Hi, we make a construction kit for children of eight and up, and teachers and parents keep asking us for something that shows what sunlight can do. I'd like a small solar-powered carousel: two little aircraft hang from it and lean outward as it speeds up. It should run on sunlight alone, with no battery, start by itself in full sun and make at least one turn a second. It will stand on windowsills and dry garden tables in central Europe from spring to autumn, and nobody should have to adjust the panel. The panel is rated 1 V and 0.4 W in full sun.

It has to belong to our system, so keep to the 15 mm grid, the 4 mm axles and the undercut grooves (4.1 mm bore, centred 2.2 mm below the face, with a 3 mm mouth). The electrical connection uses our 2.5 mm plugs, and swapping them should reverse the motor. A child builds the model and takes it apart by hand, without tools, many times over. With the base held down, a 5 N press on the end of an arm mustn't do lasting damage. Keep it under 120 mm tall and under 200 g, and everything that turns must stay inside a 450 mm circle, however far the aircraft swing. It has to pass EN 71-1.

We plan 20,000 a year at a middle price, so cost matters, but a kit that falls apart costs us more. We'd like the pieces to be useful in other models too, so repeat shapes wherever you can. How the pieces are made and who makes them is up to you.

## Design

**What the sun gives and what the hand takes**

1. **Two load cases.** In the sun, the drive has to overcome friction and air drag on a 1 V supply. In the hand, 5 N presses on an arm's end while the base is held. The second sizes the structure, because an aircraft with its hanger weighs only about 18 g.

**Arms, lean and the 450 mm circle**

2. **Hinges 110.3 mm from the axis.** Each aircraft hangs from a free hinge. A fixed mount would be simpler but couldn't lean. At 80 rpm, ω²r/g = 70 × 0.155 / 9.81 = 1.1, a lean of about 48°. The farthest corner is a nose tip, which can reach 68 mm beyond the hinge and 48 mm ahead of it: √(178² + 48²) = 185 mm, so a 370 mm circle at any lean. Arms 30 mm longer would still fit, at about 427 mm. They lose because the aircraft's inertia would rise by (140/110)² = 1.6 and their drag torque at equal speed by about (140/110)³ = 2.1.

3. **A beam of standard pieces.** A 15 mm centre block carries, on each side, a 30 mm girder, a 60 mm girder and a 15 mm fork: 225 mm in all. The 5 N press, taken at the hinge, puts 5 × 103 = 515 N mm on the innermost joint. One peg neck, 2.8 mm square, would see 515 / 3.66 = 141 MPa if it took that alone, too much for PA6. Where the faces bear on each other, it is only pulled, with 515 / 7.5 = 69 N, but a girder's peg stands on a 2 mm wall that is free below and in front. Flat struts, 120 and 60 mm between their end eyes, therefore tie the girders together on top. With 16 mm of lever, the pull is about 32 N, or 5 MPa at an eye. Quarter-turn latches hold them.

**Turning on half a millinewton-metre**

4. **Direct drive.** A reduction would let the motor run nearer its best speed, but adds gears, another shaft and friction. The chosen 2 V solar motor starts at 0.3 V and gives 0.5 mN m at stall on 1 V. The rotor weighs about 0.75 N, so the thrust washer takes 0.75 N × 0.1 × 1.15 mm = 0.09 mN m. That leaves 0.41 mN m for a rotor of about 0.00053 kg m²: 8 s to 60 rpm before drag. At stall the motor takes 1 V × 83 mA = 0.083 W, all of it heat, and its rating allows only 0.1 W / 2 V = 50 mA; how warm a blocked motor gets has to be worked out.

5. **The steel shaft carries the bending.** The press gives 5 × 110.3 = 551 N mm at the shaft. A solid 4 mm acetal stub would reach 551 / 6.28 = 88 MPa, above its strength. The hardened 2 mm shaft therefore runs 8.5 mm up inside the coupling, at 551 / 0.785 = 702 MPa. An acetal stub around it supplies the kit's 4 mm axle and a driving flat. A slit coupling springs onto the 4 mm just above the stub's collar, so the rotor lifts off by hand. Above it, the column's blocks bear on each other's faces, so with 7.5 mm of lever to the edge a peg is pulled with 551 / 7.5 = 73 N, or 9 MPa in its neck. The coupling is 26 mm tall, which puts the beam's underside at 90 mm, six steps of the grid; one of 15 mm would be enough to hold the stub, but would leave the beam at 79 mm.

**A panel with one fixed tilt**

6. **Two cells in series at 30°.** Each gives 0.5 V and 400 mA, so together 1 V and 0.4 W. At 50° north, with the panel facing south, the equinox noon sun is 20° off square, which still leaves 94%. Stall current is only 83 / 400 = 21% of the supply. A beam's 15 mm shadow across the 50 mm cells leaves about 70%, but one along a 24.5 mm cell holds the pair to 9.5 / 24.5 = 39%, and an aircraft's can cover more.

7. **Cells on a plain board.** Tinned copper ribbons string the cells on 0.8 mm phenolic sheet, and clear epoxy seals them. The ABS tray has seven grooves across its back, so other models can mount it at other places.

**A base that fills the grid**

8. **Two runners with the motor between them.** Each has two 30 mm blocks, a quarter round behind and a foot outside; the feet stand 120 mm apart overall. The motor housing slides on rails between grooved half blocks until its ears stop it. Two brass tubes in its raised head take the plugs from either side.

**A grip that hands can undo**

9. **Pegs 0.1 mm tight.** A 4.2 mm head enters the 4.1 mm groove. With ±0.04 mm on each, the fit is 0.02 to 0.18 mm tight; ordinary moulding limits would let some pairs fall loose. Long keys and rails are 4.0 mm thick and reach 4.2 mm only at short pads, because a full-length tight fit would be too stiff to slide.

**Making 1.4 million pieces a year**

10. **Injection moulding.** A set has 72 mouldings in 28 shapes, so printing or machining is out.
   - PA6 for blocks, girders and struts: tough at pegs and grooves. It swells with moisture, so it is gauged after conditioning.
   - Acetal for latches, keys, clip axles, stub and coupling: it springs and slides well.
   - ABS for the housing and its floor, tray, feet and noses: it shrinks little.
   - Grooves run straight out of the part, so mould halves or slides can form them. Deep pockets have 0.5° of draft; gripping faces have none.
   - The board is laser-cut, the ribbons are bent from flat wire, and the sockets are sawn from brass tube.
   - Motor, cells, plugs and casting resin are bought.

**Leads**

- A red and a green core, 1.3 mm each, leave the tray's lower edge between four gripping teeth and loop to the housing.
- No wire crosses a moving joint. Pulling a plug stops the drive, and swapping the plugs reverses it.

**Assembly and service**

1. In the factory: press the stub onto the motor with the shaft's rear end supported, solder the leads, lay motor and sockets on the floor, and snap the housing over them.
2. Solder the cells, cast the cover, connect the lead and glue the panel into its tray.
3. The child builds the right runner, slides in the motor, then adds the left runner, plates, wedges and panel, and plugs in.
4. The child builds both aircraft, then the column and beam, latches the struts, and hangs the aircraft while the rotor is in the hand.
5. The rotor is pushed onto the stub last. For service it lifts off first. The sealed panel is replaced whole.

**Check against the brief**

| Target | Verdict |
|---|---|
| 1 V, 0.4 W | Met by the cell ratings |
| Sun only, starts by itself | Torque and current suffice unshaded; where a shadow can prevent a start has to be worked out, then tested |
| One turn a second | Estimated 80 rpm in full sun; to be tested |
| No aiming, spring to autumn | Shown only for 94% at an equinox noon, if the panel faces south; other directions and hours to be worked out and tested |
| Height under 120 mm | Met in use: 116.6 mm over the latches, with the aircraft hanging or flying; one that is swung right up by hand stands over 160 mm, and the buyer must say if the limit covers that |
| 450 mm circle | Met: about 370 mm at any lean |
| Under 200 g | Met by estimate: 177 g |
| Grid, axles, grooves, plugs, reversing | Met, except that the flat grooves, 2.9 mm deep, take pegs but no axle: to be agreed with the buyer; the coupling makes up for the motor's odd height and brings the beam onto the grid |
| Built by hand, repeatedly | To be tested |
| 5 N on an arm, base held | To be tested, once the shaft's yield strength is known and the groove lips are calculated: the shaft at 702 MPa, the column's pegs, which no strut relieves, the beam's joints and the motor's sleeves |
| EN 71-1 | Outer edges mostly rounded 0.3 mm; to be tested |
| Windowsills and garden tables | Not shown: UV-stabilised grades must be specified, and grip and clear epoxy tested in heat and sun |
| Repeated shapes | Met: eight wedges, six adapters and six short latches a set |
| Middle price | Not costed; moulds and pieces have to be priced |

The trade-offs:
- **Tipping.** A base that nobody holds tips easily. With an arm pointing back and the mass over the axis, 1.74 N × 30 mm / 80 mm = 0.65 N is enough; the panel's weight in front helps a little. This stays open: the base must reach farther back.
- **No second bearing.** The motor's two sleeves, 12.4 mm apart, take 551 / 12.4 = 44 N each in the press. Unless the motor's maker allows that, the housing needs a bearing higher up.
- **Uneven grip.** Within the limits, a peg may need an estimated 5 to 50 N to slide, and the coupling 2 to 22 N to lift off. If children can't manage the upper end, the limits must be narrowed.
- **Tooling.** Twenty-eight moulds are many for 20,000 sets; they pay only if other models share the pieces, which the buyer has yet to confirm.

design.py (build123d, millimetres) builds the pieces and their assembly, and ends with product, the parts list, where each made piece names the folder of its shop programs. Its other words: bodies: what moves as one, the first standing still; joins: how the copies of a body hold; joints: a tree, each at 0 in the pose drawn; holds_by: the pair that keeps a setting, or hand, or load; flexible: thin and springy; stops: copies that meet at the end of a range; cables: drawn only; order: each copy with the way it comes from, and how far; show: about six seconds of the product at work; in_place: wound, tied or threaded where it sits; yearly: how many are made in a year; spec: the ratings, loads, sizes and flows of such a product; turn: leaves its place by turning; drives: what moves each axis; tools: tool points with their payload; tolerances: datums, sizes and fits that matter, by piece. Part 1 of 2:

FILE: design.py
"""Solar carousel, built from the moulded blocks of a construction kit."""

from math import atan2, degrees, radians, tan

from build123d import *


# Kit standard: 15 mm grid, undercut groove for a 4 mm axle, headed peg
GRID = 15
HALF = GRID / 2
EDGE = 0.3  # radius on outer edges
DRAFT = 0.5  # on deep walls, but not on grooves and pegs, which grip
SLOPE = tan(radians(DRAFT))
SHUT_OFF = 4  # the lean of faces on which the two halves of a mould meet
WALL = 1.5
AXLE_D = 4
GROOVE_D = 4.1
GROOVE_SINK = 2.2  # face to the groove's centre
GROOVE_AXIS = HALF - GROOVE_SINK  # from the middle of a block
GROOVE_MOUTH = 3
FLAT_GROOVE_DEPTH = 2.9
ENTRY_L, ENTRY_W = 4.6, 4.3  # where two grooves cross, the mouth is opened for a peg's head
GRIP = 0.1  # interference of pegs, pads and ribs
TUNED = 0.04  # plus or minus: the kit's moulds are tuned to this on every size that grips
PEG_D = GROOVE_D + GRIP
PEG_NECK = 2.8
PEG_HEIGHT = 2.6
PAD_L, PAD_RAMP = 2.4, 0.5  # keys and rails are tight only at short pads, and slide at 20 to 30 N
LEAD_IN = 0.4
PLAY = 0.2  # between moulded faces that run or slip

# Blocks
BLOCK_CORE_D = 2.9
STAR_WIDTH, STAR_FROM, STAR_TO, STAR_DEPTH = 1.8, 3.6, 7.6, 1.5  # diagonal recesses round the peg
PLATE_T = 5
PLATE_POCKET_H = 2
GROOVE_POCKET_W, GROOVE_POCKET_Y = 2.6, 4.7
KEY_LENGTH, KEY_STOP_W, KEY_STOP_T = 30, 6.5, 1.5
WEDGE_ANGLE = 30
WEDGE_RADIUS = 14.2  # from the apex to the middle of each face
WEDGE_POCKETS = [(-5, 2.4, 0.6), (4.5, 2, -3)]  # centre, length and floor
WEDGE_POCKET_W = 5.4

# Girders, struts and latches
GIRDER_WALL = 2
GIRDER_END = 3.8
EYE_D = 4.3
SLOT_W = 3
GIRDER_SLOT = 7.2
STRUT_W, STRUT_T = 8, 2.8
EYE_RECESS_D, EYE_RECESS = 6.9, 0.8
STRUT_SLOT = 6
PANEL_L, PANEL_W, PANEL_DEPTH = 6.4, 4.4, 0.7
LATCH_SHAFT_D, LATCH_COLLAR_D = EYE_D - GRIP, 6.4
LATCH_BAND_D, LATCH_BAND_L, LATCH_BAND_RAMP = EYE_D + GRIP / 2, 0.7, 0.2
LATCH_GRIP_FOOT, LATCH_GRIP_TOP, LATCH_GRIP_H, LATCH_GRIP_T = 7.8, 6, 6, 2.6
LATCH_BLEND, LATCH_RIB_D, LATCH_RIB_SINK = 0.6, 1.2, 0.3
LATCH_BIT_L, LATCH_BIT_W, LATCH_BIT_H = 5.7, 2.8, 2.2
LATCH_SQUEEZE = 0.02
SHORT_REACH = STRUT_T - EYE_RECESS + GIRDER_WALL
LONG_REACH = SHORT_REACH + STRUT_T

# Hinges
FORK_BACK, FORK_CHEEK = 2.5, 3.6
FORK_PAD_H = 7  # thrust pads beside the hanger
AXLE_HEAD_D, AXLE_HEAD_L = 6, 3.5
AXLE_L = 19
AXLE_BARB_D, AXLE_BARB_W, AXLE_TIP_D = 4.8, 2.8, 3.4
AXLE_BARB_RISE, AXLE_TIP_L = 0.7, 1.8
AXLE_SLIT_ROOT, AXLE_SLIT_TIP, AXLE_SLIT_L = 1, 1.5, 10  # the slit widens toward the tips

# Gondola
ADAPTER_T = 2
ADAPTER_CHANNEL = STRUT_W + PLAY
ADAPTER_W, ADAPTER_LIP = 11, 2
GUSSET = 5.6
NOSE_L, NOSE_TIP = 30, 1.8
NOSE_CORE_W, NOSE_CORE_FROM, NOSE_CORE_SPLIT, NOSE_CORE_TO = 3.6, 5.6, 16.4, 26
NOSE_SOLE_DEPTH = 4
NOSE_PIN_D, NOSE_PIN_X, NOSE_PIN_Z, NOSE_PIN_L = 2.4, 4.6, 12, 7
TAIL_GROOVE_L = 10
TAIL_POCKETS = [(-2.7, 12, 2.6, 11.5), (-12, 12, 2.2, 4), (-HALF, 3.6, 2.8, 9.5)]  # centre, width, length and depth

# Feet
FOOT_L, FOOT_TOE_L, FOOT_REACH = 45, 15, 30
FOOT_SKIN = 1.8
FOOT_TOP = [(HALF, 12.9), (13.5, 11), (19, 9.8), (24.6, 8.8)]
FOOT_SHOULDER = (3.6, GRID)
FOOT_KNEE = (FOOT_REACH, 2.6)
FOOT_WINDOWS = [[(1.2, 10.8), (6.3, 10.8), (6.3, 12), (3.2, 13.8), (1.2, 13.8)], [(4, 5.4), (6.4, 5.4), (6.4, 9.6), (4, 9.6)]]
FOOT_HOLE_D, FOOT_HOLE_Z = 3.4, 2.7

# Motor: flat 2 V solar motor of the 300 size
CAN_D, CAN_H, CAN_WALL = 24.4, 12.3, 0.5
BOSS_D, BOSS_H = 6.4, 1.6
MAGNET_BORE, MAGNET_H = 18.6, 7.5
SHAFT_D, SHAFT_OUT, SHAFT_BACK, SHAFT_PLAY = 2, 16, 2, 0.04
SHAFT_FLAT, SHAFT_FLAT_L = 0.5, 4
SLEEVE_L = 3
THRUST_WASHER_D = 2.6
ARMATURE_D, ARMATURE_H, POLE_SHOE, POLE_GAP, POLE_W = 18, 3.5, 1.2, 2, 2.6
COIL, COIL_RADIUS = (4, 5.4, 6), 5
COMMUTATOR_D = 3.2
MOTOR_HOLE_D, MOTOR_HOLE_PITCH = 1.7, 16
TERMINAL_W, TERMINAL_H, TERMINAL_REACH = 6, 2, 14.2  # the tab at the can's back that carries the solder tags
TAG_X, TAG = 1.6, (1.2, 2, 0.4)

# Plugs and sockets: 2.5 mm model plug, whose prongs are sprung 0.1 wider than the socket
PIN_D, PIN_L = 2.5, 7
PIN_SLIT_W, PIN_SLIT_L, PIN_SPREAD = 0.5, 6.2, 0.1
PLUG_L, PLUG_W, PLUG_H = 11.5, 4.2, 6
PLUG_CROSS_X, PLUG_SCREW_X, PLUG_SCREW_Z, PLUG_SCREW_D = 3, 8.4, 1, 1.2
PLUG_SLOT, PLUG_SLOT_X, PLUG_SLOT_Z = (4, 0.8, 0.4), 5, 2.3
WIRE_HOLE_D = 1.7
SOCKET_Y, SOCKET_PITCH, SOCKET_Z = -22.5, 10, 25
SOCKET_D, SOCKET_BORE, SOCKET_L = 3.2, 2.6, 25.4
PLUG_HOLE_D = SOCKET_BORE + PLAY

# Motor housing: its head, and all below its roof
CASE_W, CASE_TOP, CASE_ROOF = 29.8, 20.7, 1.7
CASE_FRONT, HEAD_TOP = -32, 28.2
CASE_FILLET, ROOM_CORNER = 0.8, 1.2  # inside corners: at the roofs and the head's foot, and between the walls
CASE_RIB_W, CASE_RIB_L = 1.2, 2.5
CASE_GATEWAY = 12  # under the partition, for the motor's terminal and leads
RAIL_L, RAIL_ROOT = 28, 1
EAR, EAR_X, EAR_Z = (3, 3, 1.6), 16, 21  # the stop at the front of each rail
CASE_NOTCH_X, CASE_NOTCH = 8.5, (1.2, 2, 1)
CAP_T = 1.2
CAP_FILLET = CAP_T / 2  # at the roots of hooks and cradles
HOOK_Y, HOOK_W, HOOK_L = (9, -9, -26), 4, 7
HOOK_BARB, HOOK_LAND, HOOK_RAMP, HOOK_PLAY = 0.7, 0.5, 1.7, 0.1
CHEEK_L, CHEEK_H = 2.4, 3
CRADLE_X, CRADLE_L, CRADLE_DEPTH = 8, 14.6, 1
MOTOR_FACE = CASE_TOP - CASE_ROOF
CASE_BOTTOM = MOTOR_FACE - CAN_H
CASE_ROOM = CASE_W - 2 * WALL
HOOK_FACE = CASE_ROOM / 2 - PLAY

# Drive
STUB_FOOT, STUB_TOP, STUB_COLLAR_D = 21, 38, 5
STUB_SEAT_L, STUB_RAMP, STUB_NOSE_D = 4, 1, 3.8  # the coupling grips only the seat, with the tips of its jaws
STUB_FLAT, STUB_FLAT_FROM = 1.5, 32
STUB_RIB_D = 0.6  # three crush ribs, cut in the bore's core pin
STUB_BORE_L = MOTOR_FACE + SHAFT_OUT - STUB_FOOT
SPOOL_FOOT, SPOOL_H = 26.5, 26  # puts the beam's underside at 90, six steps of the grid
SPOOL_FLANGE_D, SPOOL_FLANGE_T, SPOOL_TUBE_D, SPOOL_SLIT = 15, 2, 7.8, 1

# Solar module
MODULE_W, MODULE_T = 60, 7.5
TRAY_FLOOR = 3.9
TRAY_ROOM = MODULE_W - 2 * WALL
TRAY_PARTING = 3.3  # the rim leans in from here by the draft
TRAY_GROOVES = 7
TRAY_RIB_W, TRAY_RIB_X = 1.2, (-20, -6, 6, 20)
BOARD_Z, BOARD_T, BOARD_W, BOARD_CORNER, BOARD_HOLE_D = 5.4, 0.8, 56.6, 1, 2.5
CELL_W, CELL_L, CELL_T, CELL_GAP = 50, 24.5, 0.3, 2
FINGERS, FINGER_PITCH, FINGER_W, FINGER_T = 25, 2, 0.25, 0.1
RIBBON_X, RIBBON_W, RIBBON_T = 2.5, 1.5, 0.2  # tinned solar ribbon
RIBBON_ANGLE, RIBBON_BEND = 60, 0.3  # of its step, and the radius of its centre line
FRONT_LAP, BACK_LAP, LEAD_LAP = 1, 8, 3  # soldered lengths
PLUS_HOLE_Y = -12
RESIN_EDGE = 1.1
LEAD_D = 1.3
MOTOR_LEAD_D = 1
LEAD_Z = 4.7
LEAD_END = -17
LEAD_GRIP_L, LEAD_PINCH = 5, 0.5
TOOTH_FOOT_D, TOOTH_TOP_D = 1.8, 1.2

# Layout
SPINE_X = 1.5 * GRID
SPINE_FRONT = -3 * GRID
RAIL_Z = GRID + HALF / 2
DECK = GRID + PLATE_T
COLUMN_FOOT = SPOOL_FOOT + SPOOL_H
BEAM_Z = COLUMN_FOOT + HALF + 2.5 * GRID
BEAM_TOP = BEAM_Z + HALF
FORK_X = HALF + 6 * GRID
HINGE_X = FORK_X + GRID - GROOVE_SINK
HANGER = 3 * GRID
CELL_Y = (CELL_L + CELL_GAP) / 2

# The string of cells, from the middle of the board's underside. Each ribbon has an upper leg, a drop and a lower leg, and the middle of its step.
CELL_Z = BOARD_T + RIBBON_T
UNDER_BOARD, UNDER_CELL, ON_CELL = -RIBBON_T / 2, CELL_Z - RIBBON_T / 2, CELL_Z + CELL_T + FINGER_T + RIBBON_T / 2
PLUS_RIBBON = (BACK_LAP, UNDER_CELL - UNDER_BOARD, PLUS_HOLE_Y - LEAD_END + LEAD_LAP)
LINK_RIBBON = (CELL_GAP / 2 + FRONT_LAP, ON_CELL - UNDER_CELL, CELL_GAP / 2 + BACK_LAP)
MINUS_RIBBON = (CELL_GAP / 2 + FRONT_LAP, ON_CELL - UNDER_BOARD, LEAD_LAP - LEAD_END)
PLUS_STEP = (-RIBBON_X, PLUS_HOLE_Y, (UNDER_CELL + UNDER_BOARD) / 2)
LINK_STEP = (-RIBBON_X, 0, (ON_CELL + UNDER_CELL) / 2)
MINUS_STEP = (RIBBON_X, 0, (ON_CELL + UNDER_BOARD) / 2)
RIBBONS = [Pos(PLUS_STEP), Location(LINK_STEP, (0, 0, 180)), Pos(MINUS_STEP)]
CELLS = [Location((0, CELL_Y, CELL_Z), (0, 0, 180)), Pos(0, -CELL_Y, CELL_Z)]  # upper, lower; both have their bus at the gap

X, Y, Z = Vector(1, 0, 0), Vector(0, 1, 0), Vector(0, 0, 1)
ON_FLOOR = (Align.CENTER, Align.CENTER, Align.MIN)
HANGING = (Align.CENTER, Align.CENTER, Align.MAX)


def across(at, along, out):
    """The plane across a groove or peg: it runs along the plane's normal, in a face that looks toward out."""
    return Plane(at, x_dir=out.cross(along), z_dir=along)


def keyhole(plane, head, neck, depth):
    """Section of a groove or a peg: a round head on a neck, cut flat at that depth."""
    with BuildSketch(plane) as section:
        with Locations((0, -GROOVE_SINK)):
            Circle(head / 2)
        Rectangle(neck, GROOVE_SINK, align=(Align.CENTER, Align.MAX))
        with Locations((0, -depth)):
            Rectangle(GRID, GRID, align=(Align.CENTER, Align.MAX), mode=Mode.SUBTRACT)
    return section.sketch


def round_groove(at, along, out):
    return keyhole(across(at, along, out), GROOVE_D, GROOVE_MOUTH, HALF)


def flat_groove(at, along, out):
    return keyhole(across(at, along, out), GROOVE_D, GROOVE_MOUTH, FLAT_GROOVE_DEPTH)


def rail(at, along, out):
    return keyhole(across(at, along, -out), PEG_D, PEG_NECK, PEG_HEIGHT)


def entry(at, along, out):
    """Section of the widened mouth at a groove's end."""
    with BuildSketch(across(at, along, out)) as section:
        Rectangle(ENTRY_W, GROOVE_SINK + EDGE, align=(Align.CENTER, Align.MAX))
    return section.sketch


def peg():
    """The square-headed peg, on z = 0 and pointing up; it enters a groove either way round."""
    with BuildPart() as part:
        extrude(rail((0, 0, 0), X, Z), amount=PEG_D, both=True)
        extrude(rail((0, 0, 0), Y, Z), amount=PEG_D, both=True, mode=Mode.INTERSECT)
        with BuildSketch() as corners:
            Rectangle(PEG_D + EDGE, PEG_D + EDGE)
            chamfer(corners.vertices(), LEAD_IN + EDGE)
        extrude(amount=PEG_HEIGHT, mode=Mode.INTERSECT)
    return part.part


def strip(length, pads):
    """The long head of a key or rail, along y on z = 0 and pointing up: it slips in a groove, and has a peg's size only at its pads."""
    end, slip, tight = length / 2, AXLE_D / 2, PEG_D / 2
    pad = [(slip, -PAD_L / 2 - PAD_RAMP), (tight, -PAD_L / 2), (tight, PAD_L / 2), (slip, PAD_L / 2 + PAD_RAMP)]
    with BuildPart() as part:
        with BuildSketch(Plane.XY.offset(GROOVE_SINK)):
            Polygon((0, -end), (slip - LEAD_IN, -end), (slip, LEAD_IN - end), *[(r, middle + y) for middle in pads for r, y in pad],
                    (slip, end - LEAD_IN), (slip - LEAD_IN, end), (0, end), align=None)
        revolve(axis=Axis((0, 0, GROOVE_SINK), Y))
        Box(PEG_NECK, length, GROOVE_SINK, align=ON_FLOOR)
        split(bisect_by=Plane.XY.offset(PEG_HEIGHT), keep=Keep.BOTTOM)
    return part.part


def eye(plane, length, count=1):
    """Bayonet slots along the plane's x, one at each step of the grid from its origin."""
    with BuildSketch(plane) as slots:
        with Locations(*[(k * GRID, 0) for k in range(count)]):
            Circle(EYE_D / 2)
            Rectangle(length, SLOT_W)
    return slots.sketch


def star():
    with BuildSketch() as arms:
        with PolarLocations((STAR_FROM + STAR_TO) / 2, 4, start_angle=45):
            Rectangle(STAR_TO - STAR_FROM, STAR_WIDTH)
    return arms.sketch


def block(length):
    """Along z: the peg below, a groove in each side, and one across the top."""
    with BuildPart() as part:
        Box(GRID, GRID, length, align=ON_FLOOR)
        fillet(part.edges(), EDGE)
        for out in (X, Y, -X, -Y):
            extrude(round_groove(out * HALF, Z, out), amount=length, mode=Mode.SUBTRACT)
        extrude(round_groove((0, 0, length), Y, Z), amount=HALF, both=True, mode=Mode.SUBTRACT)
        for out in (Y, -Y):
            extrude(entry(out * HALF + Z * length, -Z, out), amount=ENTRY_L, mode=Mode.SUBTRACT)
        with BuildSketch(Plane.XY.offset(length)):
            Circle(BLOCK_CORE_D / 2)
        extrude(amount=WALL - length, taper=DRAFT, mode=Mode.SUBTRACT)
        extrude(star(), amount=STAR_DEPTH, dir=Z, mode=Mode.SUBTRACT)
        with Locations(Rotation(180, 0, 0)):
            add(peg())
    return part.part


def make_block_30():
    return block(2 * GRID)


def make_block_15():
    return block(GRID)


def make_half_block():
    """7.5 high, with four grooves along y."""
    with BuildPart() as part:
        Box(GRID, GRID, HALF)
        fillet(part.edges(), EDGE)
        for out in (X, -X):
            extrude(round_groove(out * HALF, Y, out), amount=HALF, both=True, mode=Mode.SUBTRACT)
        for out in (Z, -Z):
            extrude(flat_groove(out * HALF / 2, Y, out), amount=HALF, both=True, mode=Mode.SUBTRACT)
    return part.part


def make_peg_plate():
    """5 thick, with a peg on each face; cored from the back."""
    with BuildPart() as part:
        Box(GRID, GRID, PLATE_T)
        fillet(part.edges(), EDGE)
        with BuildSketch(Plane.XZ.offset(-HALF)):
            RectangleRounded(GRID - 2 * WALL, PLATE_POCKET_H, LEAD_IN)
        extrude(amount=GRID - WALL, taper=DRAFT, mode=Mode.SUBTRACT)
        with Locations(Location((0, 0, PLATE_T / 2)), Location((0, 0, -PLATE_T / 2), (180, 0, 0))):
            add(peg())
    return part.part


def groove_plate_pockets():
    with BuildSketch() as pockets:
        with GridLocations(0, 2 * GROOVE_POCKET_Y, 1, 2):
            RectangleRounded(GRID - 2 * WALL, GROOVE_POCKET_W, LEAD_IN)
    return pockets.sketch


def make_groove_plate():
    """5 thick, with a groove across its top and a peg below."""
    with BuildPart() as part:
        Box(GRID, GRID, PLATE_T, align=ON_FLOOR)
        fillet(part.edges(), EDGE)
        extrude(flat_groove((0, 0, PLATE_T), X, Z), amount=HALF, both=True, mode=Mode.SUBTRACT)
        extrude(groove_plate_pockets(), amount=PLATE_T - WALL, dir=Z, taper=DRAFT, mode=Mode.SUBTRACT)
        with Locations(Rotation(180, 0, 0)):
            add(peg())
    return part.part


def make_key():
    """Joins two facing grooves along y. Its lower head runs up to the quarter block, and its lug stops what slides onto the upper one"""
    head = strip(KEY_LENGTH, [0])
    with BuildPart() as part:
        with Locations(Rotation(0, 0, 0), Rotation(0, 180, 0)):
            add(head)
        with Locations((0, KEY_LENGTH / 2, PLAY)):
            Box(KEY_STOP_W, KEY_STOP_T, PEG_HEIGHT - PLAY, align=(Align.CENTER, Align.MIN, Align.MIN))
    return part.part


def wedge_face(side):
    """The middle of the wedge's peg face (1) or groove face (-1); z points through the wedge toward the peg."""
    return Pos(0, -WEDGE_RADIUS, 0) * Rot(side * WEDGE_ANGLE / 2, 0, 0) * Pos(0, WEDGE_RADIUS, 0)


def wedge_pockets(centre, length, floor):
    with BuildSketch(Plane.XY.offset(floor)) as pockets:
        with Locations((0, centre)), GridLocations(GRID - 2 * WALL - WEDGE_POCKET_W, 0, 2, 1):
            RectangleRounded(WEDGE_POCKET_W, length, LEAD_IN)
    return pockets.sketch


def make_wedge():
    """30 degrees between its peg face and its groove face, thick toward +y."""
    corners = [(wedge_face(side) * Pos(0, y, 0)).position for side, y in ((-1, -HALF), (-1, HALF), (1, HALF), (1, -HALF))]
    seat = Plane(wedge_face(-1))
    with BuildPart() as part:
        with BuildSketch(Plane.YZ):
            Polygon(*[(p.Y, p.Z) for p in corners], align=None)
        extrude(amount=HALF, both=True)
        fillet(part.edges(), EDGE)
        extrude(round_groove(seat.origin, X, -seat.z_dir), amount=HALF, both=True, mode=Mode.SUBTRACT)
        for pocket in WEDGE_POCKETS:
            extrude(wedge_pockets(*pocket), amount=GRID, taper=-DRAFT, mode=Mode.SUBTRACT)
        with Locations(wedge_face(1)):
            add(peg())
    return part.part


def girder_room(length):
    """The floor of the open side; the top flange has its full thickness at the slots."""
    inside = HALF - GIRDER_WALL
    with BuildSketch(Plane.XZ.offset(-inside)) as floor:
        with Locations((GIRDER_WALL, inside * (1 - SLOPE))):
            Rectangle(length - GIRDER_WALL - GIRDER_END, GRID, align=(Align.MIN, Align.MAX))
    return floor.sketch


def girder(length):
    """Along x from its peg face: a top and a back flange with slots, and a groove across the far end, open in front."""
    slots = round(length / GRID)
    with BuildPart() as part:
        Box(length, GRID, GRID, align=(Align.MIN, Align.CENTER, Align.CENTER))
        fillet(part.edges(), EDGE)
        extrude(girder_room(length), amount=GRID, taper=-DRAFT, mode=Mode.SUBTRACT)
        extrude(flat_groove((length, -HALF, 0), Y, X), amount=GRID - GIRDER_WALL, mode=Mode.SUBTRACT)
        for out in (Y, Z):
            extrude(eye(Plane(X * HALF + out * HALF, X, out), GIRDER_SLOT, slots), amount=-GIRDER_WALL - EDGE, mode=Mode.SUBTRACT)
        with Locations(Rotation(0, -90, 0)):
            add(peg())
    return part.part


def make_girder_15():
    return girder(GRID)


def make_girder_30():
    return girder(2 * GRID)


def make_girder_60():
    return girder(4 * GRID)


def strut(length):
    """Flat along x, with an eye at each step of the grid and a sunk panel between two eyes."""
    steps = round(length / GRID)
    with BuildPart() as part:
        with BuildSketch():
            SlotCenterToCenter(length, STRUT_W)
        extrude(amount=STRUT_T / 2, both=True)
        fillet(part.edges().filter_by(Plane.XY), EDGE)
        for face in (Plane.XY.offset(STRUT_T / 2), -Plane.XY.offset(-STRUT_T / 2)):
            with BuildSketch(face):
                with GridLocations(GRID, 0, steps + 1, 1):
                    Circle(EYE_RECESS_D / 2)
            extrude(amount=-EYE_RECESS, mode=Mode.SUBTRACT)
            with BuildSketch(face):
                with GridLocations(GRID, 0, steps, 1):
                    RectangleRounded(PANEL_L, PANEL_W, LEAD_IN)
            extrude(amount=-PANEL_DEPTH, mode=Mode.SUBTRACT)
        extrude(eye(Plane((-length / 2, 0, 0)), STRUT_SLOT, steps + 1), amount=STRUT_T, both=True, mode=Mode.SUBTRACT)
    return part.part


def make_strut_15():
    return strut(GRID)


def make_strut_45():
    return strut(HANGER)


def make_strut_60():
    return strut(4 * GRID)


def make_strut_120():
    return strut(8 * GRID)


def latch(reach):
    """Quarter-turn latch: its collar bears on z = 0, a narrow band centres it in the first and the last eye, and the ramps of its bit draw a stack of that thickness together."""
    clamp, slip, tight = reach - LATCH_SQUEEZE, LATCH_SHAFT_D / 2, LATCH_BAND_D / 2
    band = [(slip, LATCH_BAND_L / 2 + LATCH_BAND_RAMP), (tight, LATCH_BAND_L / 2), (tight, -LATCH_BAND_L / 2), (slip, -LATCH_BAND_L / 2 - LATCH_BAND_RAMP)]
    web = STRUT_T - 2 * EYE_RECESS
    with BuildPart() as bit:
        with Locations((0, 0, -clamp)):
            Box(LATCH_BIT_L, LATCH_BIT_W, LATCH_BIT_H, align=HANGING)
        chamfer(bit.edges().group_by(Axis.Z)[0], LEAD_IN)
        chamfer(bit.edges().filter_by(Axis.X).group_by(Axis.Z)[-1], EDGE)
    with BuildPart() as collar:
        with BuildSketch(Plane.YZ):
            Rectangle(LATCH_COLLAR_D, EYE_RECESS, align=(Align.CENTER, Align.MIN))
            Rectangle(LATCH_GRIP_T + 2 * LATCH_BLEND, EYE_RECESS + LATCH_BLEND, align=(Align.CENTER, Align.MIN))
            with Locations((0, EYE_RECESS + LATCH_BLEND)), GridLocations(LATCH_GRIP_T + 2 * LATCH_BLEND, 0, 2, 1):
                Circle(LATCH_BLEND, mode=Mode.SUBTRACT)
        extrude(amount=LATCH_COLLAR_D, both=True)
        Cylinder(LATCH_COLLAR_D / 2, GRID, mode=Mode.INTERSECT)
    with BuildPart() as part:
        with BuildSketch(Plane.XZ):
            with Locations((0, EYE_RECESS)):
                Trapezoid(LATCH_GRIP_FOOT, LATCH_GRIP_H, degrees(atan2(2 * LATCH_GRIP_H, LATCH_GRIP_FOOT - LATCH_GRIP_TOP)), align=(Align.CENTER, Align.MIN))
        extrude(amount=LATCH_GRIP_T / 2, both=True)
        fillet(part.edges().filter_by_position(Axis.Z, EYE_RECESS + EDGE, GRID), LEAD_IN)
        add(collar.part)
        with BuildSketch(Plane.XZ):
            Polygon((0, 0), (slip, 0), *[(r, middle + z) for middle in (-web / 2, web / 2 - reach) for r, z in band],
                    (slip, -clamp), (slip - LEAD_IN, -clamp - LEAD_IN), (0, -clamp - LEAD_IN), align=None)
        revolve(axis=Axis.Z)
        add(bit.part)
    return part.part


def make_short_latch():
    return latch(SHORT_REACH)


def make_long_latch():
    """A rib up each face of its grip tells it from the short one."""
    plain = latch(LONG_REACH)
    with BuildPart() as part:
        add(plain)
        with Locations((0, 0, EYE_RECESS)), GridLocations(0, LATCH_GRIP_T - 2 * LATCH_RIB_SINK, 1, 2):
            Cylinder(LATCH_RIB_D / 2, LATCH_GRIP_H - LEAD_IN, align=ON_FLOOR)
    return part.part


def make_bearing_block():
    """A fork along x from its peg face; three grooves cross its cheeks, and the axle lies in the one at the end."""
    with BuildPart() as part:
        Box(GRID, GRID, GRID, align=(Align.MIN, Align.CENTER, Align.CENTER))
        with Locations((FORK_BACK, 0, 0)):
            Box(GRID, GRID - 2 * FORK_CHEEK, GRID, align=(Align.MIN, Align.CENTER, Align.CENTER), mode=Mode.SUBTRACT)
        fillet(part.edges(), EDGE)
        with BuildSketch():
            for side in (1, -1):
                with Locations((GRID - EDGE - FORK_PAD_H / 2, side * (STRUT_T + PLAY + FORK_CHEEK / 2))):
                    Rectangle(FORK_PAD_H, FORK_CHEEK)
        extrude(amount=FORK_PAD_H / 2, both=True)
        for out in (X, Z, -Z):
            extrude(round_groove((X + out) * HALF, Y, out), amount=HALF, both=True, mode=Mode.SUBTRACT)
        with Locations(Rotation(0, -90, 0)):
            add(peg())
    return part.part


def make_clip_axle():
    """The head bears on z = 0; the two barbs pass through the struts' slots and snap behind the far cheek.
    Their crests have the axle's own radius: each gives 0.35 in the groove, and its tip 0.6 of the 0.75 that the slit leaves it."""
    barb, root = -GRID - PLAY, AXLE_SLIT_L - AXLE_L - AXLE_SLIT_ROOT / 2
    with BuildSketch(Plane.XY.offset(barb)) as crests:
        SlotOverall(AXLE_BARB_D, AXLE_D)
        Rectangle(AXLE_HEAD_D, AXLE_BARB_W, mode=Mode.INTERSECT)
        Circle(AXLE_D / 2)
    with BuildPart() as part:
        with BuildSketch(Plane.XZ) as profile:
            Polygon((0, AXLE_HEAD_L), (0, -AXLE_L), (AXLE_TIP_D / 2, -AXLE_L), (AXLE_BARB_D / 2, AXLE_TIP_L - AXLE_L), (AXLE_BARB_D / 2, barb - AXLE_BARB_RISE),
                    (AXLE_D / 2, barb), (AXLE_D / 2, 0), (AXLE_HEAD_D / 2, 0), (AXLE_HEAD_D / 2, AXLE_HEAD_L), align=None)
            fillet(profile.vertices().filter_by(lambda corner: corner.X > EDGE and not EDGE - AXLE_L < corner.Y < EDGE), LEAD_IN)
        revolve(axis=Axis.Z)
        with BuildSketch(Plane.XY.offset(barb)):
            Rectangle(AXLE_HEAD_D, AXLE_HEAD_D)
            add(crests.sketch_local, mode=Mode.SUBTRACT)
        extrude(amount=-AXLE_L, mode=Mode.SUBTRACT)
        with BuildSketch(Plane.XZ):
            Polygon((-AXLE_SLIT_TIP / 2, -AXLE_L), (AXLE_SLIT_TIP / 2, -AXLE_L), (AXLE_SLIT_ROOT / 2, root), (-AXLE_SLIT_ROOT / 2, root), align=None)
            with Locations((0, root)):
                Circle(AXLE_SLIT_ROOT / 2)
        extrude(amount=AXLE_D, both=True, mode=Mode.SUBTRACT)
    return part.part


def make_strut_adapter():
    """A pegged base with a slotted upright; a strut lies in the channel behind it, which keeps it from turning."""
    back, front = -HALF, ADAPTER_T - HALF
    with BuildPart() as part:
        with BuildSketch(Plane.YZ):
            Polygon((back, 0), (HALF, 0), (HALF, ADAPTER_T - 2 * GRID * SLOPE), (back, ADAPTER_T), align=None)
        extrude(amount=HALF, both=True)
        fillet(part.edges().filter_by_position(Axis.Y, -WALL, HALF), EDGE)
        with Locations((0, back, 0)):
            Box(ADAPTER_W, ADAPTER_T, GRID, align=(Align.CENTER, Align.MIN, Align.MIN))
        for x in (ADAPTER_CHANNEL / 2, -ADAPTER_W / 2):
            with BuildSketch(Plane.YZ.offset(x)):
                Polygon((back - ADAPTER_LIP, ADAPTER_T), (back, ADAPTER_T), (back, WALL), (front + GUSSET, WALL), (front, WALL + GUSSET), (front, GRID), (back - ADAPTER_LIP, GRID), align=None)
            extrude(amount=(ADAPTER_W - ADAPTER_CHANNEL) / 2)
        extrude(eye(Plane((0, back, HALF), Z, Y), GIRDER_SLOT), amount=ADAPTER_T, mode=Mode.SUBTRACT)
        with Locations(Rotation(180, 0, 0)):
            add(peg())
    return part.part


def nose_pockets():
    """Under the nose: narrow between its side grooves, and full width ahead of them."""
    with BuildSketch() as pockets:
        with Locations((0, NOSE_CORE_FROM)):
            Rectangle(NOSE_CORE_W, NOSE_CORE_TO - NOSE_CORE_FROM, align=(Align.CENTER, Align.MIN))
        with Locations((0, NOSE_CORE_SPLIT)):
            Rectangle(GRID - 2 * WALL, NOSE_CORE_TO - NOSE_CORE_SPLIT, align=(Align.CENTER, Align.MIN))
        fillet(pockets.vertices(), LEAD_IN)
    return pockets.sketch


def nose_sole():
    with BuildSketch() as sole:
        with Locations((0, WALL)):
            RectangleRounded(GRID - 2 * WALL, NOSE_CORE_SPLIT - 2 * WALL, LEAD_IN, align=(Align.CENTER, Align.MIN))
    return sole.sketch


def nose_pins():
    with BuildSketch(Plane.XZ) as pins:
        with Locations((-NOSE_PIN_X, NOSE_PIN_Z), (NOSE_PIN_X, NOSE_PIN_Z)):
            Circle(NOSE_PIN_D / 2)
    return pins.sketch


def nose_side(drop):
    with BuildSketch(Plane.YZ) as side:
        with BuildLine():
            TangentArc((0, GRID - drop), (NOSE_L, NOSE_TIP - drop), tangent=(1, 0))
            Polyline((NOSE_L, NOSE_TIP - drop), (NOSE_L, -drop), (0, -drop), (0, GRID - drop))
        make_face()
    return side.sketch


def make_nose():
    """Curved block, pointing along +y from its grooved back."""
    with BuildPart() as hollow:
        extrude(nose_pockets(), amount=GRID, dir=Z, taper=DRAFT)
        extrude(nose_side(GIRDER_WALL), amount=HALF, both=True, mode=Mode.INTERSECT)
    with BuildPart() as part:
        extrude(nose_side(0), amount=HALF, both=True)
        fillet(part.edges(), EDGE)
        extrude(round_groove((0, 0, HALF), X, -Y), amount=HALF, both=True, mode=Mode.SUBTRACT)
        for out in (X, -X):
            extrude(round_groove((out + Z) * HALF, Y, out), amount=GRID, mode=Mode.SUBTRACT)
            extrude(entry((out + Z) * HALF, Y, out), amount=ENTRY_L, mode=Mode.SUBTRACT)
        add(hollow.part, mode=Mode.SUBTRACT)
        extrude(nose_sole(), amount=NOSE_SOLE_DEPTH, taper=DRAFT, mode=Mode.SUBTRACT)
        extrude(nose_pins(), amount=-NOSE_PIN_L, taper=DRAFT, mode=Mode.SUBTRACT)
    return part.part


def tail_pocket(centre, width, length):
    with BuildSketch() as pocket:
        with Locations((0, centre)):
            RectangleRounded(width, length, LEAD_IN)
    return pocket.sketch


def make_quarter_block():
    """Quarter round below z = 0 and behind y = 0: a peg in front, a groove across the top and one down each side."""
    with BuildPart() as part:
        with BuildSketch(Plane.YZ):
            Circle(GRID)
            Rectangle(GRID, GRID, align=Align.MAX, mode=Mode.INTERSECT)
        extrude(amount=HALF, both=True)
        fillet(part.edges(), EDGE)
        extrude(round_groove((0, -HALF, 0), X, Z), amount=HALF, both=True, mode=Mode.SUBTRACT)
        for out in (X, -X):
            extrude(round_groove((out - Y) * HALF, -Z, out), amount=TAIL_GROOVE_L, mode=Mode.SUBTRACT)
            extrude(entry((out - Y) * HALF, -Z, out), amount=ENTRY_L, mode=Mode.SUBTRACT)
        for *outline, depth in TAIL_POCKETS:
            extrude(tail_pocket(*outline), amount=-depth, taper=DRAFT, mode=Mode.SUBTRACT)
        with Locations(Location((0, 0, -HALF), (-90, 0, 0))):
            add(peg())
    return part.part


def foot_section():
    """A half block on edge, and a skin that sweeps out from its top and down to the table."""
    under = [(x, z - FOOT_SKIN) for x, z in FOOT_TOP[:-1]] + [(FOOT_TOP[-1][0] - EDGE, FOOT_TOP[-1][1] - FOOT_SKIN)]
    heel = (FOOT_REACH - FOOT_SKIN, FOOT_KNEE[1])
    with BuildSketch(Plane.XZ) as section:
        with BuildLine():
            Polyline(under[0], (HALF - 2 * GRID * SLOPE, 0), (0, 0), (0, GRID), FOOT_SHOULDER)
            top = Spline(FOOT_SHOULDER, *FOOT_TOP)
            TangentArc(FOOT_TOP[-1], FOOT_KNEE, tangent=top % 1)
            Polyline(FOOT_KNEE, (FOOT_REACH, 0), (heel[0], 0), heel)
            below = Spline(*under)
            TangentArc(under[-1], heel, tangent=below % 1)
        make_face()
    return section.sketch


def foot_windows(y):
    with BuildSketch(Plane.XZ.offset(-y)) as windows:
        for corners in FOOT_WINDOWS:
            Polygon(*corners, align=None)
        fillet(windows.vertices(), LEAD_IN)
        with Locations((HALF / 2, FOOT_HOLE_Z)):
            Circle(FOOT_HOLE_D / 2)
    return windows.sketch


def foot_plan():
    with BuildSketch() as plan:
        Polygon((0, 0), (FOOT_REACH + WALL, 0), (FOOT_REACH + WALL, FOOT_TOE_L), (FOOT_REACH, FOOT_TOE_L), (HALF, FOOT_L), (0, FOOT_L), align=None)
    return plan.sketch


def make_right_foot():
    """A mudguard of the kit, along +y from its square front: a groove for the key, and three windows cored from both ends."""
    with BuildPart() as part:
        extrude(foot_section(), amount=FOOT_L, dir=Y)
        extrude(foot_plan(), amount=GRID, mode=Mode.INTERSECT)
        skin = part.faces().filter_by(lambda face: face.normal_at().Z > EDGE or face.center().X > FOOT_REACH - EDGE)
        fillet(skin.edges().filter_by(lambda edge: edge.bounding_box().size.X + edge.bounding_box().size.Z > EDGE), EDGE)
        extrude(flat_groove((0, 0, HALF), Y, -X), amount=FOOT_L, mode=Mode.SUBTRACT)
        extrude(foot_windows(0), amount=-FOOT_L / 2, taper=DRAFT, mode=Mode.SUBTRACT)
        extrude(foot_windows(FOOT_L), amount=FOOT_L / 2, taper=DRAFT, mode=Mode.SUBTRACT)
    return part.part


def make_left_foot():
    """The right foot's mirror image"""
    foot = make_right_foot()
    with BuildPart() as part:
        mirror(foot, about=Plane.YZ)
    return part.part


def case_plan(width, front, back, z, corner=LEAD_IN):
    with BuildSketch(Plane.XY.offset(z)) as plan:
        with Locations((0, (front + back) / 2)):
            RectangleRounded(width, back - front, corner)
    return plan.sketch


def motor_room(z):
    return case_plan(CASE_ROOM, -CASE_ROOM / 2, CASE_ROOM / 2, z, ROOM_CORNER)


def socket_room(z):
    return case_plan(CASE_ROOM, CASE_FRONT + WALL, -CASE_W / 2, z, ROOM_CORNER)


def hook_windows():
    with BuildSketch(Plane.YZ) as windows:
        with Locations(*[(y, CASE_BOTTOM + HOOK_L - HOOK_PLAY) for y in HOOK_Y]):
            Rectangle(HOOK_W + 2 * PLAY, HOOK_LAND + HOOK_RAMP + PLAY, align=(Align.CENTER, Align.MIN))
    return windows.sketch


def socket_circles(diameter, z=SOCKET_Z):
    with BuildSketch(Plane.YZ) as circles:
        with Locations((SOCKET_Y, z)), GridLocations(SOCKET_PITCH, 0, 2, 1):
            Circle(diameter / 2)
    return circles.sketch


def ears():
    with BuildPart() as part:
        with Locations((0, -GRID, EAR_Z)), GridLocations(2 * EAR_X, 0, 2, 1):
            Box(*EAR, align=(Align.CENTER, Align.MAX, Align.CENTER))
    return part.part


def make_motor_housing():
    """Hangs by two rails in the half blocks, and slides in as far as its ears. Ribs grip the can; the head in front holds
    two sockets between its walls, which take a plug from either side. The cap hooks into six windows."""
    head, stops, rib_foot = strip(RAIL_L, [-HALF, HALF]), ears(), MOTOR_FACE - MAGNET_H
    with BuildPart() as ribs:
        with BuildSketch(Plane.XY.offset(MOTOR_FACE)):
            with PolarLocations(CASE_ROOM / 2 - WALL / 2, 4):
                Rectangle(CASE_RIB_L, CASE_RIB_W)
        extrude(amount=-MAGNET_H, taper=DRAFT)
        with Locations((0, 0, rib_foot)):
            Cylinder((CAN_D - GRIP) / 2, MAGNET_H, align=ON_FLOOR, mode=Mode.SUBTRACT)
            Cone(CAN_D / 2 + LEAD_IN, (CAN_D - GRIP) / 2, WALL, align=ON_FLOOR, mode=Mode.SUBTRACT)
    with BuildPart() as rooms:
        for floor, roof in ((motor_room(CASE_BOTTOM), MOTOR_FACE), (socket_room(CASE_BOTTOM), HEAD_TOP - WALL)):
            extrude(floor, amount=roof - CASE_BOTTOM, taper=DRAFT)
            fillet(rooms.edges().group_by(Axis.Z)[-1], CASE_FILLET)
    with BuildPart() as blend:
        with BuildSketch(Plane.YZ):
            with Locations((CASE_FILLET - CASE_ROOM / 2 - WALL * SLOPE, CASE_TOP + CASE_FILLET)):
                Rectangle(WALL, WALL, align=Align.MAX)
                Circle(CASE_FILLET, mode=Mode.SUBTRACT)
        extrude(amount=CASE_W / 2 - LEAD_IN, both=True)
    with BuildPart() as part:
        plan = case_plan(CASE_W, CASE_FRONT, CASE_W / 2, RAIL_Z)
        extrude(plan, amount=CASE_TOP - RAIL_Z)
        extrude(plan, amount=CASE_BOTTOM - RAIL_Z, taper=DRAFT)
        extrude(case_plan(CASE_W, CASE_FRONT, -CASE_ROOM / 2, CASE_TOP), amount=HEAD_TOP - CASE_TOP, taper=DRAFT)
        fillet(part.edges().group_by(Axis.Z)[-1], EDGE)
        add([stops, blend.part])
        add(rooms.part, mode=Mode.SUBTRACT)
        chamfer([edge for rim in part.faces().sort_by(Axis.Z)[0].inner_wires() for edge in rim.edges()], EDGE)
        extrude(case_plan(CASE_GATEWAY, -CASE_W / 2 - WALL, -CAN_D / 2, CASE_BOTTOM), amount=rib_foot - CASE_BOTTOM, taper=DRAFT, mode=Mode.SUBTRACT)
        extrude(hook_windows(), amount=CASE_W, both=True, mode=Mode.SUBTRACT)
        with Locations(*[Location((side * CASE_W / 2, SOCKET_Y, SOCKET_Z), (0, side * 90, 0)) for side in (1, -1)]), GridLocations(0, SOCKET_PITCH, 1, 2):
            CounterSinkHole(PLUG_HOLE_D / 2, PLUG_HOLE_D / 2 + LEAD_IN, 2 * WALL, counter_sink_angle=90)
        add(ribs.part)
        with Locations(*[Location((side * GRID, 0, RAIL_Z), (0, side * 90, 0)) for side in (1, -1)]):
            add(head)
            Box(PEG_NECK, RAIL_L, RAIL_ROOT, align=HANGING)
        with Locations((0, 0, CASE_TOP)):
            Hole((BOSS_D + PLAY) / 2, CASE_ROOF)
            with Locations((-CASE_NOTCH_X, CASE_W / 2), (CASE_NOTCH_X, CASE_W / 2)):
                Box(*CASE_NOTCH, mode=Mode.SUBTRACT)
    return part.part


def hook_taper():
    """The sides of a hook and of its notch lean together, from the cap's underside to the barb's width."""
    with BuildPart() as taper:
        with BuildSketch(Plane.XY.offset(-CAP_T)):
            Rectangle(CASE_W + GRID, HOOK_W + 2 * (CAP_T + HOOK_L) * tan(radians(SHUT_OFF)))
        extrude(amount=GRID, taper=SHUT_OFF)
    return taper.part


def hook_notches():
    """Open under the barbs, so that the mould needs no slide."""
    taper = hook_taper()
    with BuildPart() as notch:
        with BuildSketch(Plane.XZ):
            Polygon((HOOK_FACE - (HOOK_L + CAP_T) * SLOPE, -CAP_T), (CASE_W, -CAP_T), (CASE_W, HOOK_L), (HOOK_FACE, HOOK_L), align=None)
        extrude(amount=HOOK_W, both=True)
        add(taper, mode=Mode.INTERSECT)
    with BuildPart() as notches:
        with Locations(*[(0, y) for y in HOOK_Y]), PolarLocations(0, 2):
            add(notch.part)
    return notches.part


def hook():
    """A tapered spring arm at the cap's +x edge, with a round root; it leans out by the draft, and its barb has a ramp of 30 degrees."""
    root, tip, taper = HOOK_FACE - HOOK_L * SLOPE, HOOK_L + HOOK_LAND + HOOK_RAMP, hook_taper()
    back = root - CAP_T
    with BuildPart() as part:
        with BuildSketch(Plane.XZ) as side:
            Polygon((back, 0), (back - WALL, 0), (back - WALL, -CAP_T), (root - CAP_T * SLOPE, -CAP_T), (HOOK_FACE, HOOK_L), (HOOK_FACE + HOOK_BARB, HOOK_L),
                    (HOOK_FACE + HOOK_BARB, HOOK_L + HOOK_LAND), (HOOK_FACE - EDGE, tip), (back + tip * SLOPE, tip), align=None)
            fillet(side.vertices().sort_by_distance((back, 0))[0], CAP_FILLET)
        extrude(amount=HOOK_W, both=True)
        add(taper, mode=Mode.INTERSECT)
    return part.part


def make_motor_cap():
    """The wired motor is laid on it in the open: its boss in the hole, its terminal between two cheeks, and its sockets in two cradles. Then the housing snaps over it"""
    socket_z, arm = SOCKET_Z - CASE_BOTTOM, hook()
    with BuildPart() as part:
        extrude(case_plan(CASE_W - EDGE, CASE_FRONT + EDGE / 2, (CASE_W - EDGE) / 2, 0), amount=-CAP_T)
        CounterSinkHole((BOSS_D + PLAY) / 2, (BOSS_D + PLAY) / 2 + EDGE, counter_sink_angle=90)
        with BuildSketch():
            with Locations((0, -CASE_ROOM / 2)), GridLocations(TERMINAL_W + PLAY + WALL, 0, 2, 1):
                Rectangle(WALL, CHEEK_L)
        extrude(amount=CHEEK_H, taper=DRAFT)
        chamfer(part.edges().group_by(Axis.Z)[-1], LEAD_IN)
        with BuildSketch():
            with Locations((0, SOCKET_Y)), GridLocations(2 * CRADLE_X, 0, 2, 1):
                Rectangle(WALL, CRADLE_L)
        extrude(amount=socket_z - SOCKET_D / 2 + CRADLE_DEPTH, taper=DRAFT)
        fillet(part.edges(Select.LAST).group_by(Axis.Z)[0], CAP_FILLET)
        chamfer(part.edges().group_by(Axis.Z)[-1].filter_by(Axis.X), EDGE)
        extrude(socket_circles(SOCKET_D, socket_z), amount=CASE_W, both=True, mode=Mode.SUBTRACT)
        add(hook_notches(), mode=Mode.SUBTRACT)
        with Locations(*[(0, y) for y in HOOK_Y]), PolarLocations(0, 2):
            add(arm)
    return part.part


def make_motor_can():
    """Can, ring magnet, sleeve bearings, and the terminal with its solder tags; the mounting face is z = 0."""
    with BuildPart() as part:
        Cylinder(CAN_D / 2, CAN_H, align=HANGING)
        fillet(part.edges().sort_by(Axis.Z)[-1], LEAD_IN)
        with Locations((0, -TERMINAL_REACH, TERMINAL_H / 2 - CAN_H)):
            Box(TERMINAL_W, TERMINAL_REACH, TERMINAL_H, align=(Align.CENTER, Align.MIN, Align.CENTER))
            with GridLocations(2 * TAG_X, 0, 2, 1):
                Box(*TAG, align=(Align.CENTER, Align.MAX, Align.CENTER))
        with Locations((0, 0, -CAN_WALL)):
            Cylinder(CAN_D / 2 - CAN_WALL, CAN_H - CAN_WALL - WALL, align=HANGING, mode=Mode.SUBTRACT)
        with BuildSketch(Plane.XY.offset(-WALL)):
            Circle(CAN_D / 2 - CAN_WALL)
            Circle(MAGNET_BORE / 2, mode=Mode.SUBTRACT)
        extrude(amount=-MAGNET_H)
        with Locations((0, 0, BOSS_H), (0, 0, WALL - CAN_H)):
            Cylinder(BOSS_D / 2, SLEEVE_L, align=HANGING)
        Hole((SHAFT_D + SHAFT_PLAY) / 2)
        with GridLocations(0, MOTOR_HOLE_PITCH, 1, 2):
            Hole(MOTOR_HOLE_D / 2, CAN_WALL)
    return part.part

def make_motor_armature():
    """Hardened shaft with a flat, three-pole core, coils and commutator. It stands on its thrust washer, and the shaft's rear end is free for an anvil."""
    middle = -WALL - MAGNET_H / 2
    with BuildPart() as part:
        with Locations((0, 0, SHAFT_OUT)):
            Cylinder(SHAFT_D / 2, SHAFT_OUT + CAN_H + SHAFT_BACK, align=HANGING)
        with Locations((0, SHAFT_FLAT, SHAFT_OUT)):
            Box(SHAFT_D, SHAFT_D, SHAFT_FLAT_L, align=(Align.CENTER, Align.MIN, Align.MAX), mode=Mode.SUBTRACT)
        chamfer(part.edges().group_by(Axis.Z)[-1], EDGE)
        with BuildSketch(Plane.XY.offset(middle)):
            Circle(ARMATURE_D / 2)
            Circle(ARMATURE_D / 2 - POLE_SHOE, mode=Mode.SUBTRACT)
            with PolarLocations(ARMATURE_D / 2, 3, start_angle=60):
                Rectangle(4 * POLE_SHOE, POLE_GAP, mode=Mode.SUBTRACT)
            with PolarLocations((ARMATURE_D - POLE_SHOE) / 4, 3):
                Rectangle((ARMATURE_D - POLE_SHOE) / 2, POLE_W)
            Circle(POLE_W)
        extrude(amount=ARMATURE_H / 2, both=True)
        with Locations((0, 0, middle)), PolarLocations(COIL_RADIUS, 3):
            Box(*COIL)
        with Locations((0, 0, WALL + PLAY - CAN_H)):
            Cylinder(COMMUTATOR_D / 2, CAN_H - SLEEVE_L - PLAY - GRIP, align=ON_FLOOR)
            Cylinder(THRUST_WASHER_D / 2, PLAY, align=HANGING)
    return part.part


def make_shaft_stub():
    """Gives the kit's 4 mm axle, with a flat and a shoulder for the coupling. The steel shaft runs up inside it and takes the rotor's
    bending; it slips in the bore, is gripped by three crush ribs along its own flat, and bottoms."""
    shoulder, top, rib_sink = SPOOL_FOOT - STUB_FOOT, STUB_TOP - STUB_FOOT, (STUB_RIB_D - GRIP) / 2
    with BuildPart() as part:
        with BuildSketch(Plane.XZ):
            Polygon((0, 0), (STUB_COLLAR_D / 2, 0), (STUB_COLLAR_D / 2, shoulder), (AXLE_D / 2, shoulder), (AXLE_D / 2, shoulder + STUB_SEAT_L),
                    (STUB_NOSE_D / 2, shoulder + STUB_SEAT_L + STUB_RAMP), (STUB_NOSE_D / 2, top), (0, top), align=None)
        revolve(axis=Axis.Z)
        chamfer(part.edges().sort_by(Axis.Z)[-1], 2 * EDGE)
        with Locations((0, STUB_FLAT, STUB_FLAT_FROM - STUB_FOOT)):
            Box(AXLE_D, AXLE_D, GRID, align=(Align.CENTER, Align.MIN, Align.MIN), mode=Mode.SUBTRACT)
        with BuildSketch():
            Circle((SHAFT_D + SHAFT_PLAY) / 2)
            with Locations((0, SHAFT_FLAT + SHAFT_PLAY / 2)):
                Rectangle(SHAFT_D, SHAFT_D, align=(Align.CENTER, Align.MIN), mode=Mode.SUBTRACT)
            with Locations((0, SHAFT_FLAT + rib_sink)):
                Circle(STUB_RIB_D / 2, mode=Mode.SUBTRACT)
            with PolarLocations(SHAFT_D / 2 + rib_sink, 2, start_angle=210, angular_range=240):
                Circle(STUB_RIB_D / 2, mode=Mode.SUBTRACT)
        extrude(amount=STUB_BORE_L, mode=Mode.SUBTRACT)
        with Locations(Rotation(180, 0, 0)):
            CounterSinkHole((SHAFT_D + SHAFT_PLAY) / 2, SHAFT_D / 2 + EDGE, STUB_BORE_L - SHAFT_FLAT_L + LEAD_IN, counter_sink_angle=90)
    return part.part


def make_coupling():
    """A spool that is slit right across: its two jaws spring onto the stub's seat, one has the flat, and its peg drives the column."""
    bore = STUB_TOP + LEAD_IN - SPOOL_FOOT
    with BuildPart() as part:
        with Locations((0, 0, 0), (0, 0, SPOOL_H - SPOOL_FLANGE_T)):
            Cylinder(SPOOL_FLANGE_D / 2, SPOOL_FLANGE_T, align=ON_FLOOR)
        fillet(part.edges().filter_by(GeomType.CIRCLE), EDGE)
        Cylinder(SPOOL_TUBE_D / 2, SPOOL_H, align=ON_FLOOR)
        with Locations(Rotation(180, 0, 0)):
            CounterSinkHole((AXLE_D - GRIP) / 2, AXLE_D / 2 + PLAY, bore, counter_sink_angle=90)
        with Locations((0, STUB_FLAT + GRIP / 2, STUB_FLAT_FROM + LEAD_IN - SPOOL_FOOT)):
            Box(SLOT_W, AXLE_D / 2 - STUB_FLAT + EDGE, STUB_TOP - STUB_FLAT_FROM, align=(Align.CENTER, Align.MIN, Align.MIN))
        with BuildSketch(Plane.XZ):
            Polygon((0, 0), (HALF, 0), (HALF, SPOOL_H), (PEG_D / 2, SPOOL_H), (PEG_D / 2, bore), (0, bore), align=None)
            mirror(about=Plane.YZ)
        extrude(amount=SPOOL_SLIT / 2, both=True, mode=Mode.SUBTRACT)
        with Locations((0, 0, SPOOL_H)):
            add(peg())
    return part.part


def tray_grooves():
    return [flat_groove((0, (k - (TRAY_GROOVES - 1) / 2) * HALF, 0), X, -Z) for k in range(TRAY_GROOVES)]


def lead_window():
    with BuildSketch(Plane.XZ.offset(MODULE_W / 2)) as window:
        with Locations((0, LEAD_Z)):
            SlotOverall(2 * LEAD_D + EDGE, LEAD_D + PLAY)
    return window.sketch


def make_module_tray():
    """Grooved across its back; the board lies on ribs, and presses the lead between four teeth where it leaves."""
    with BuildPart() as part:
        with BuildSketch(Plane.XY.offset(TRAY_PARTING)) as plan:
            RectangleRounded(MODULE_W, MODULE_W, LEAD_IN)
        extrude(amount=MODULE_T - TRAY_PARTING, taper=DRAFT)
        extrude(plan.sketch, amount=-TRAY_PARTING, taper=DRAFT)
        fillet(part.edges().group_by(Axis.Z)[-1], EDGE)
        with BuildSketch(Plane.XY.offset(TRAY_FLOOR)):
            RectangleRounded(TRAY_ROOM, TRAY_ROOM, LEAD_IN)
        extrude(amount=MODULE_T, taper=-DRAFT, mode=Mode.SUBTRACT)
        with BuildSketch(Plane.XY.offset(TRAY_FLOOR)):
            with Locations(*[(x, 0) for x in TRAY_RIB_X]):
                Rectangle(TRAY_RIB_W, TRAY_ROOM + WALL)
        extrude(amount=BOARD_Z - TRAY_FLOOR)
        with Locations(*[(0, y - TRAY_ROOM / 2, TRAY_FLOOR) for y in (LEAD_GRIP_L / 2, LEAD_GRIP_L)]):
            with GridLocations(2 * LEAD_D - LEAD_PINCH + (TOOTH_FOOT_D + TOOTH_TOP_D) / 2, 0, 2, 1):
                Cone(TOOTH_FOOT_D / 2, TOOTH_TOP_D / 2, BOARD_Z - TRAY_FLOOR, align=ON_FLOOR)
        for groove in tray_grooves():
            extrude(groove, amount=MODULE_W / 2, both=True, mode=Mode.SUBTRACT)
        extrude(lead_window(), amount=-WALL, mode=Mode.SUBTRACT)
    return part.part


def board_holes():
    with BuildSketch() as holes:
        with Locations(*[(x, y) for x, y, _ in (PLUS_STEP, MINUS_STEP)]):
            Circle(BOARD_HOLE_D / 2)
    return holes.sketch


def make_cell_board():
    """Plain sheet that carries the cells; the two end ribbons pass through its holes to the lead"""
    with BuildPart() as part:
        with BuildSketch():
            RectangleRounded(BOARD_W, BOARD_W, BOARD_CORNER)
        extrude(amount=BOARD_T)
        extrude(board_holes(), amount=BOARD_T, mode=Mode.SUBTRACT)
    return part.part


def make_cell():
    with BuildPart() as part:
        Box(CELL_W, CELL_L, CELL_T, align=ON_FLOOR)
    return part.part


def make_cell_contact():
    """The cell's front electrode: collector fingers, their bus along one edge, and the pad for a ribbon."""
    with BuildPart() as part:
        with BuildSketch(Plane.XY.offset(CELL_T)):
            with GridLocations(FINGER_PITCH, 0, FINGERS, 1):
                Rectangle(FINGER_W, CELL_L)
            with Locations((0, CELL_L / 2)):
                Rectangle((FINGERS - 1) * FINGER_PITCH, FINGER_W, align=(Align.CENTER, Align.MAX))
                with Locations((-RIBBON_X, 0)):
                    Rectangle(RIBBON_W, FRONT_LAP, align=(Align.CENTER, Align.MAX))
        extrude(amount=FINGER_T)
    return part.part


def ribbon(upper, drop, lower):
    """Flat wire with a step at its origin: the upper leg runs to +y and the lower one to -y"""
    run = drop / 2 / tan(radians(RIBBON_ANGLE))
    with BuildPart() as part:
        with BuildLine(Plane.YZ) as path:
            FilletPolyline((upper, drop / 2), (run, drop / 2), (-run, -drop / 2), (-lower, -drop / 2), radius=RIBBON_BEND)
        with BuildSketch(Plane((0, upper, drop / 2), x_dir=X, z_dir=Y)):
            Rectangle(RIBBON_W, RIBBON_T)
        sweep(path=path.wire())
    return part.part


def make_plus_ribbon():
    """From the lower cell's back, through the board, to the red lead."""
    return ribbon(*PLUS_RIBBON)


def make_link_ribbon():
    """From the lower cell's front to the upper cell's back: it puts them in series."""
    return ribbon(*LINK_RIBBON)


def make_minus_ribbon():
    """From the upper cell's front, through the board, to the green lead."""
    return ribbon(*MINUS_RIBBON)


def make_resin_cover():
    """Clear epoxy, poured round the cells and into the board's holes, which are taped shut from below, before the board goes into the tray."""
    cell, contact, holes = make_cell(), make_cell_contact(), board_holes()
    ribbons = [at * each for at, each in zip(RIBBONS, (make_plus_ribbon(), make_link_ribbon(), make_minus_ribbon()))]
    with BuildPart() as part:
        with BuildSketch(Plane.XY.offset(BOARD_T)):
            RectangleRounded(BOARD_W, BOARD_W, WALL)
        extrude(amount=MODULE_T - BOARD_Z - BOARD_T)
        fillet(part.edges().group_by(Axis.Z)[-1], RESIN_EDGE)
        extrude(holes, amount=BOARD_T)
        with Locations(*CELLS):
            add(cell, mode=Mode.SUBTRACT)
            add(contact, mode=Mode.SUBTRACT)
        add(ribbons, mode=Mode.SUBTRACT)
    return part.part


def make_socket():
    """Brass tube along x for the 2.5 mm plug; one of the motor's leads is soldered to its middle"""
    with BuildPart() as part:
        with BuildSketch(Plane.YZ):
            Circle(SOCKET_D / 2)
            Circle(SOCKET_BORE / 2, mode=Mode.SUBTRACT)
        extrude(amount=SOCKET_L / 2, both=True)
    return part.part


def prong_section(along, diameter, spread):
    with BuildSketch(Plane.YZ.offset(-along)) as section:
        with Locations((0, spread)):
            Circle(diameter / 2)
            with Locations((0, PIN_SLIT_W / 2)):
                Rectangle(2 * PIN_D, PIN_D, align=(Align.CENTER, Align.MAX), mode=Mode.SUBTRACT)
    return section.sketch


def make_plug_pin():
    """The plug's terminal and its slit pin, which points along -x from the plug's face; only the tips of its prongs bear in the socket."""
    root = PIN_L - PIN_SLIT_L
    with BuildPart() as part:
        loft([prong_section(root, PIN_D, 0), prong_section(PIN_L - LEAD_IN, PIN_D, PIN_SPREAD), prong_section(PIN_L, PIN_D - 2 * LEAD_IN, PIN_SPREAD)], ruled=True)
        mirror(about=Plane.XY)
        with BuildSketch(Plane.YZ):
            Circle(PIN_D / 2)
        extrude(amount=-root)
        Box(PLUG_L - WALL, PLUG_W - WALL, PLUG_H - WALL, align=(Align.MIN, Align.CENTER, Align.CENTER))
        with Locations(Location((PLUG_CROSS_X, 0, 0), (90, 0, 0))):
            Cylinder(PIN_D / 2, PLUG_W, mode=Mode.SUBTRACT)
        with Locations(Location((PLUG_L, 0, 0), (0, 90, 0))):
            Hole(WIRE_HOLE_D / 2, PLUG_L - PLUG_SCREW_X)
    return part.part


def make_plug():
    """The flat plug's sleeve, with a cross socket, the hole of its terminal screw, and a fine slot above them."""
    with BuildPart() as part:
        Box(PLUG_L, PLUG_W, PLUG_H, align=(Align.MIN, Align.CENTER, Align.CENTER))
        fillet(part.edges(), EDGE)
        Box(PLUG_L - WALL, PLUG_W - WALL, PLUG_H - WALL, align=(Align.MIN, Align.CENTER, Align.CENTER), mode=Mode.SUBTRACT)
        with BuildSketch(Plane.XZ):
            with Locations((PLUG_CROSS_X, 0)):
                Circle(PIN_D / 2)
            with Locations((PLUG_SCREW_X, PLUG_SCREW_Z)):
                Circle(PLUG_SCREW_D / 2)
        extrude(amount=PLUG_W, both=True, mode=Mode.SUBTRACT)
        with Locations((PLUG_SLOT_X, -PLUG_W / 2, PLUG_SLOT_Z)):
            Box(*PLUG_SLOT, mode=Mode.SUBTRACT)
        with Locations(Location((PLUG_L, 0, 0), (0, 90, 0))):
            Hole(WIRE_HOLE_D / 2, WALL)
    return part.part


# Places. The right side comes first, then the left; the rotor's two arms are alike, turned 180 degrees.
SIDES = (1, -1)  # the base's left side mirrors its right
ARMS = (Rot(0, 0, 0), Rot(0, 0, 180))
WEDGE_ON_GROOVE = wedge_face(-1).inverse()  # the groove face on z = 0, the wedge above
WEDGE_ON_PEG = Rot(0, 180, 0) * wedge_face(1).inverse()  # the peg face on z = 0, the wedge above
WEDGE_TOP = WEDGE_ON_GROOVE * wedge_face(1)  # the far face of a wedge that stands on z = 0
PROP_Y = SPINE_FRONT + HALF
MODULE = Pos(0, PROP_Y, DECK) * WEDGE_TOP * Pos(0, -GRID, 0)
PANEL = MODULE * Pos(0, 0, BOARD_Z)
SOCKET_AT = [Pos(0, SOCKET_Y + side * SOCKET_PITCH / 2, SOCKET_Z) for side in SIDES]  # plus, minus
RED_PLUG, GREEN_PLUG = (at * Pos(CASE_W / 2, 0, 0) for at in SOCKET_AT)
HINGES = [arm * Pos(HINGE_X, 0, BEAM_Z) for arm in ARMS]
CABINS = [hinge * Pos(0, STRUT_T + HALF, -HANGER - GRID) for hinge in HINGES]  # the middle of each gondola's body block
WINGS = [cabin * Rot(0, side * 90, 0) * Pos(0, 0, HALF) for cabin in CABINS for side in SIDES]
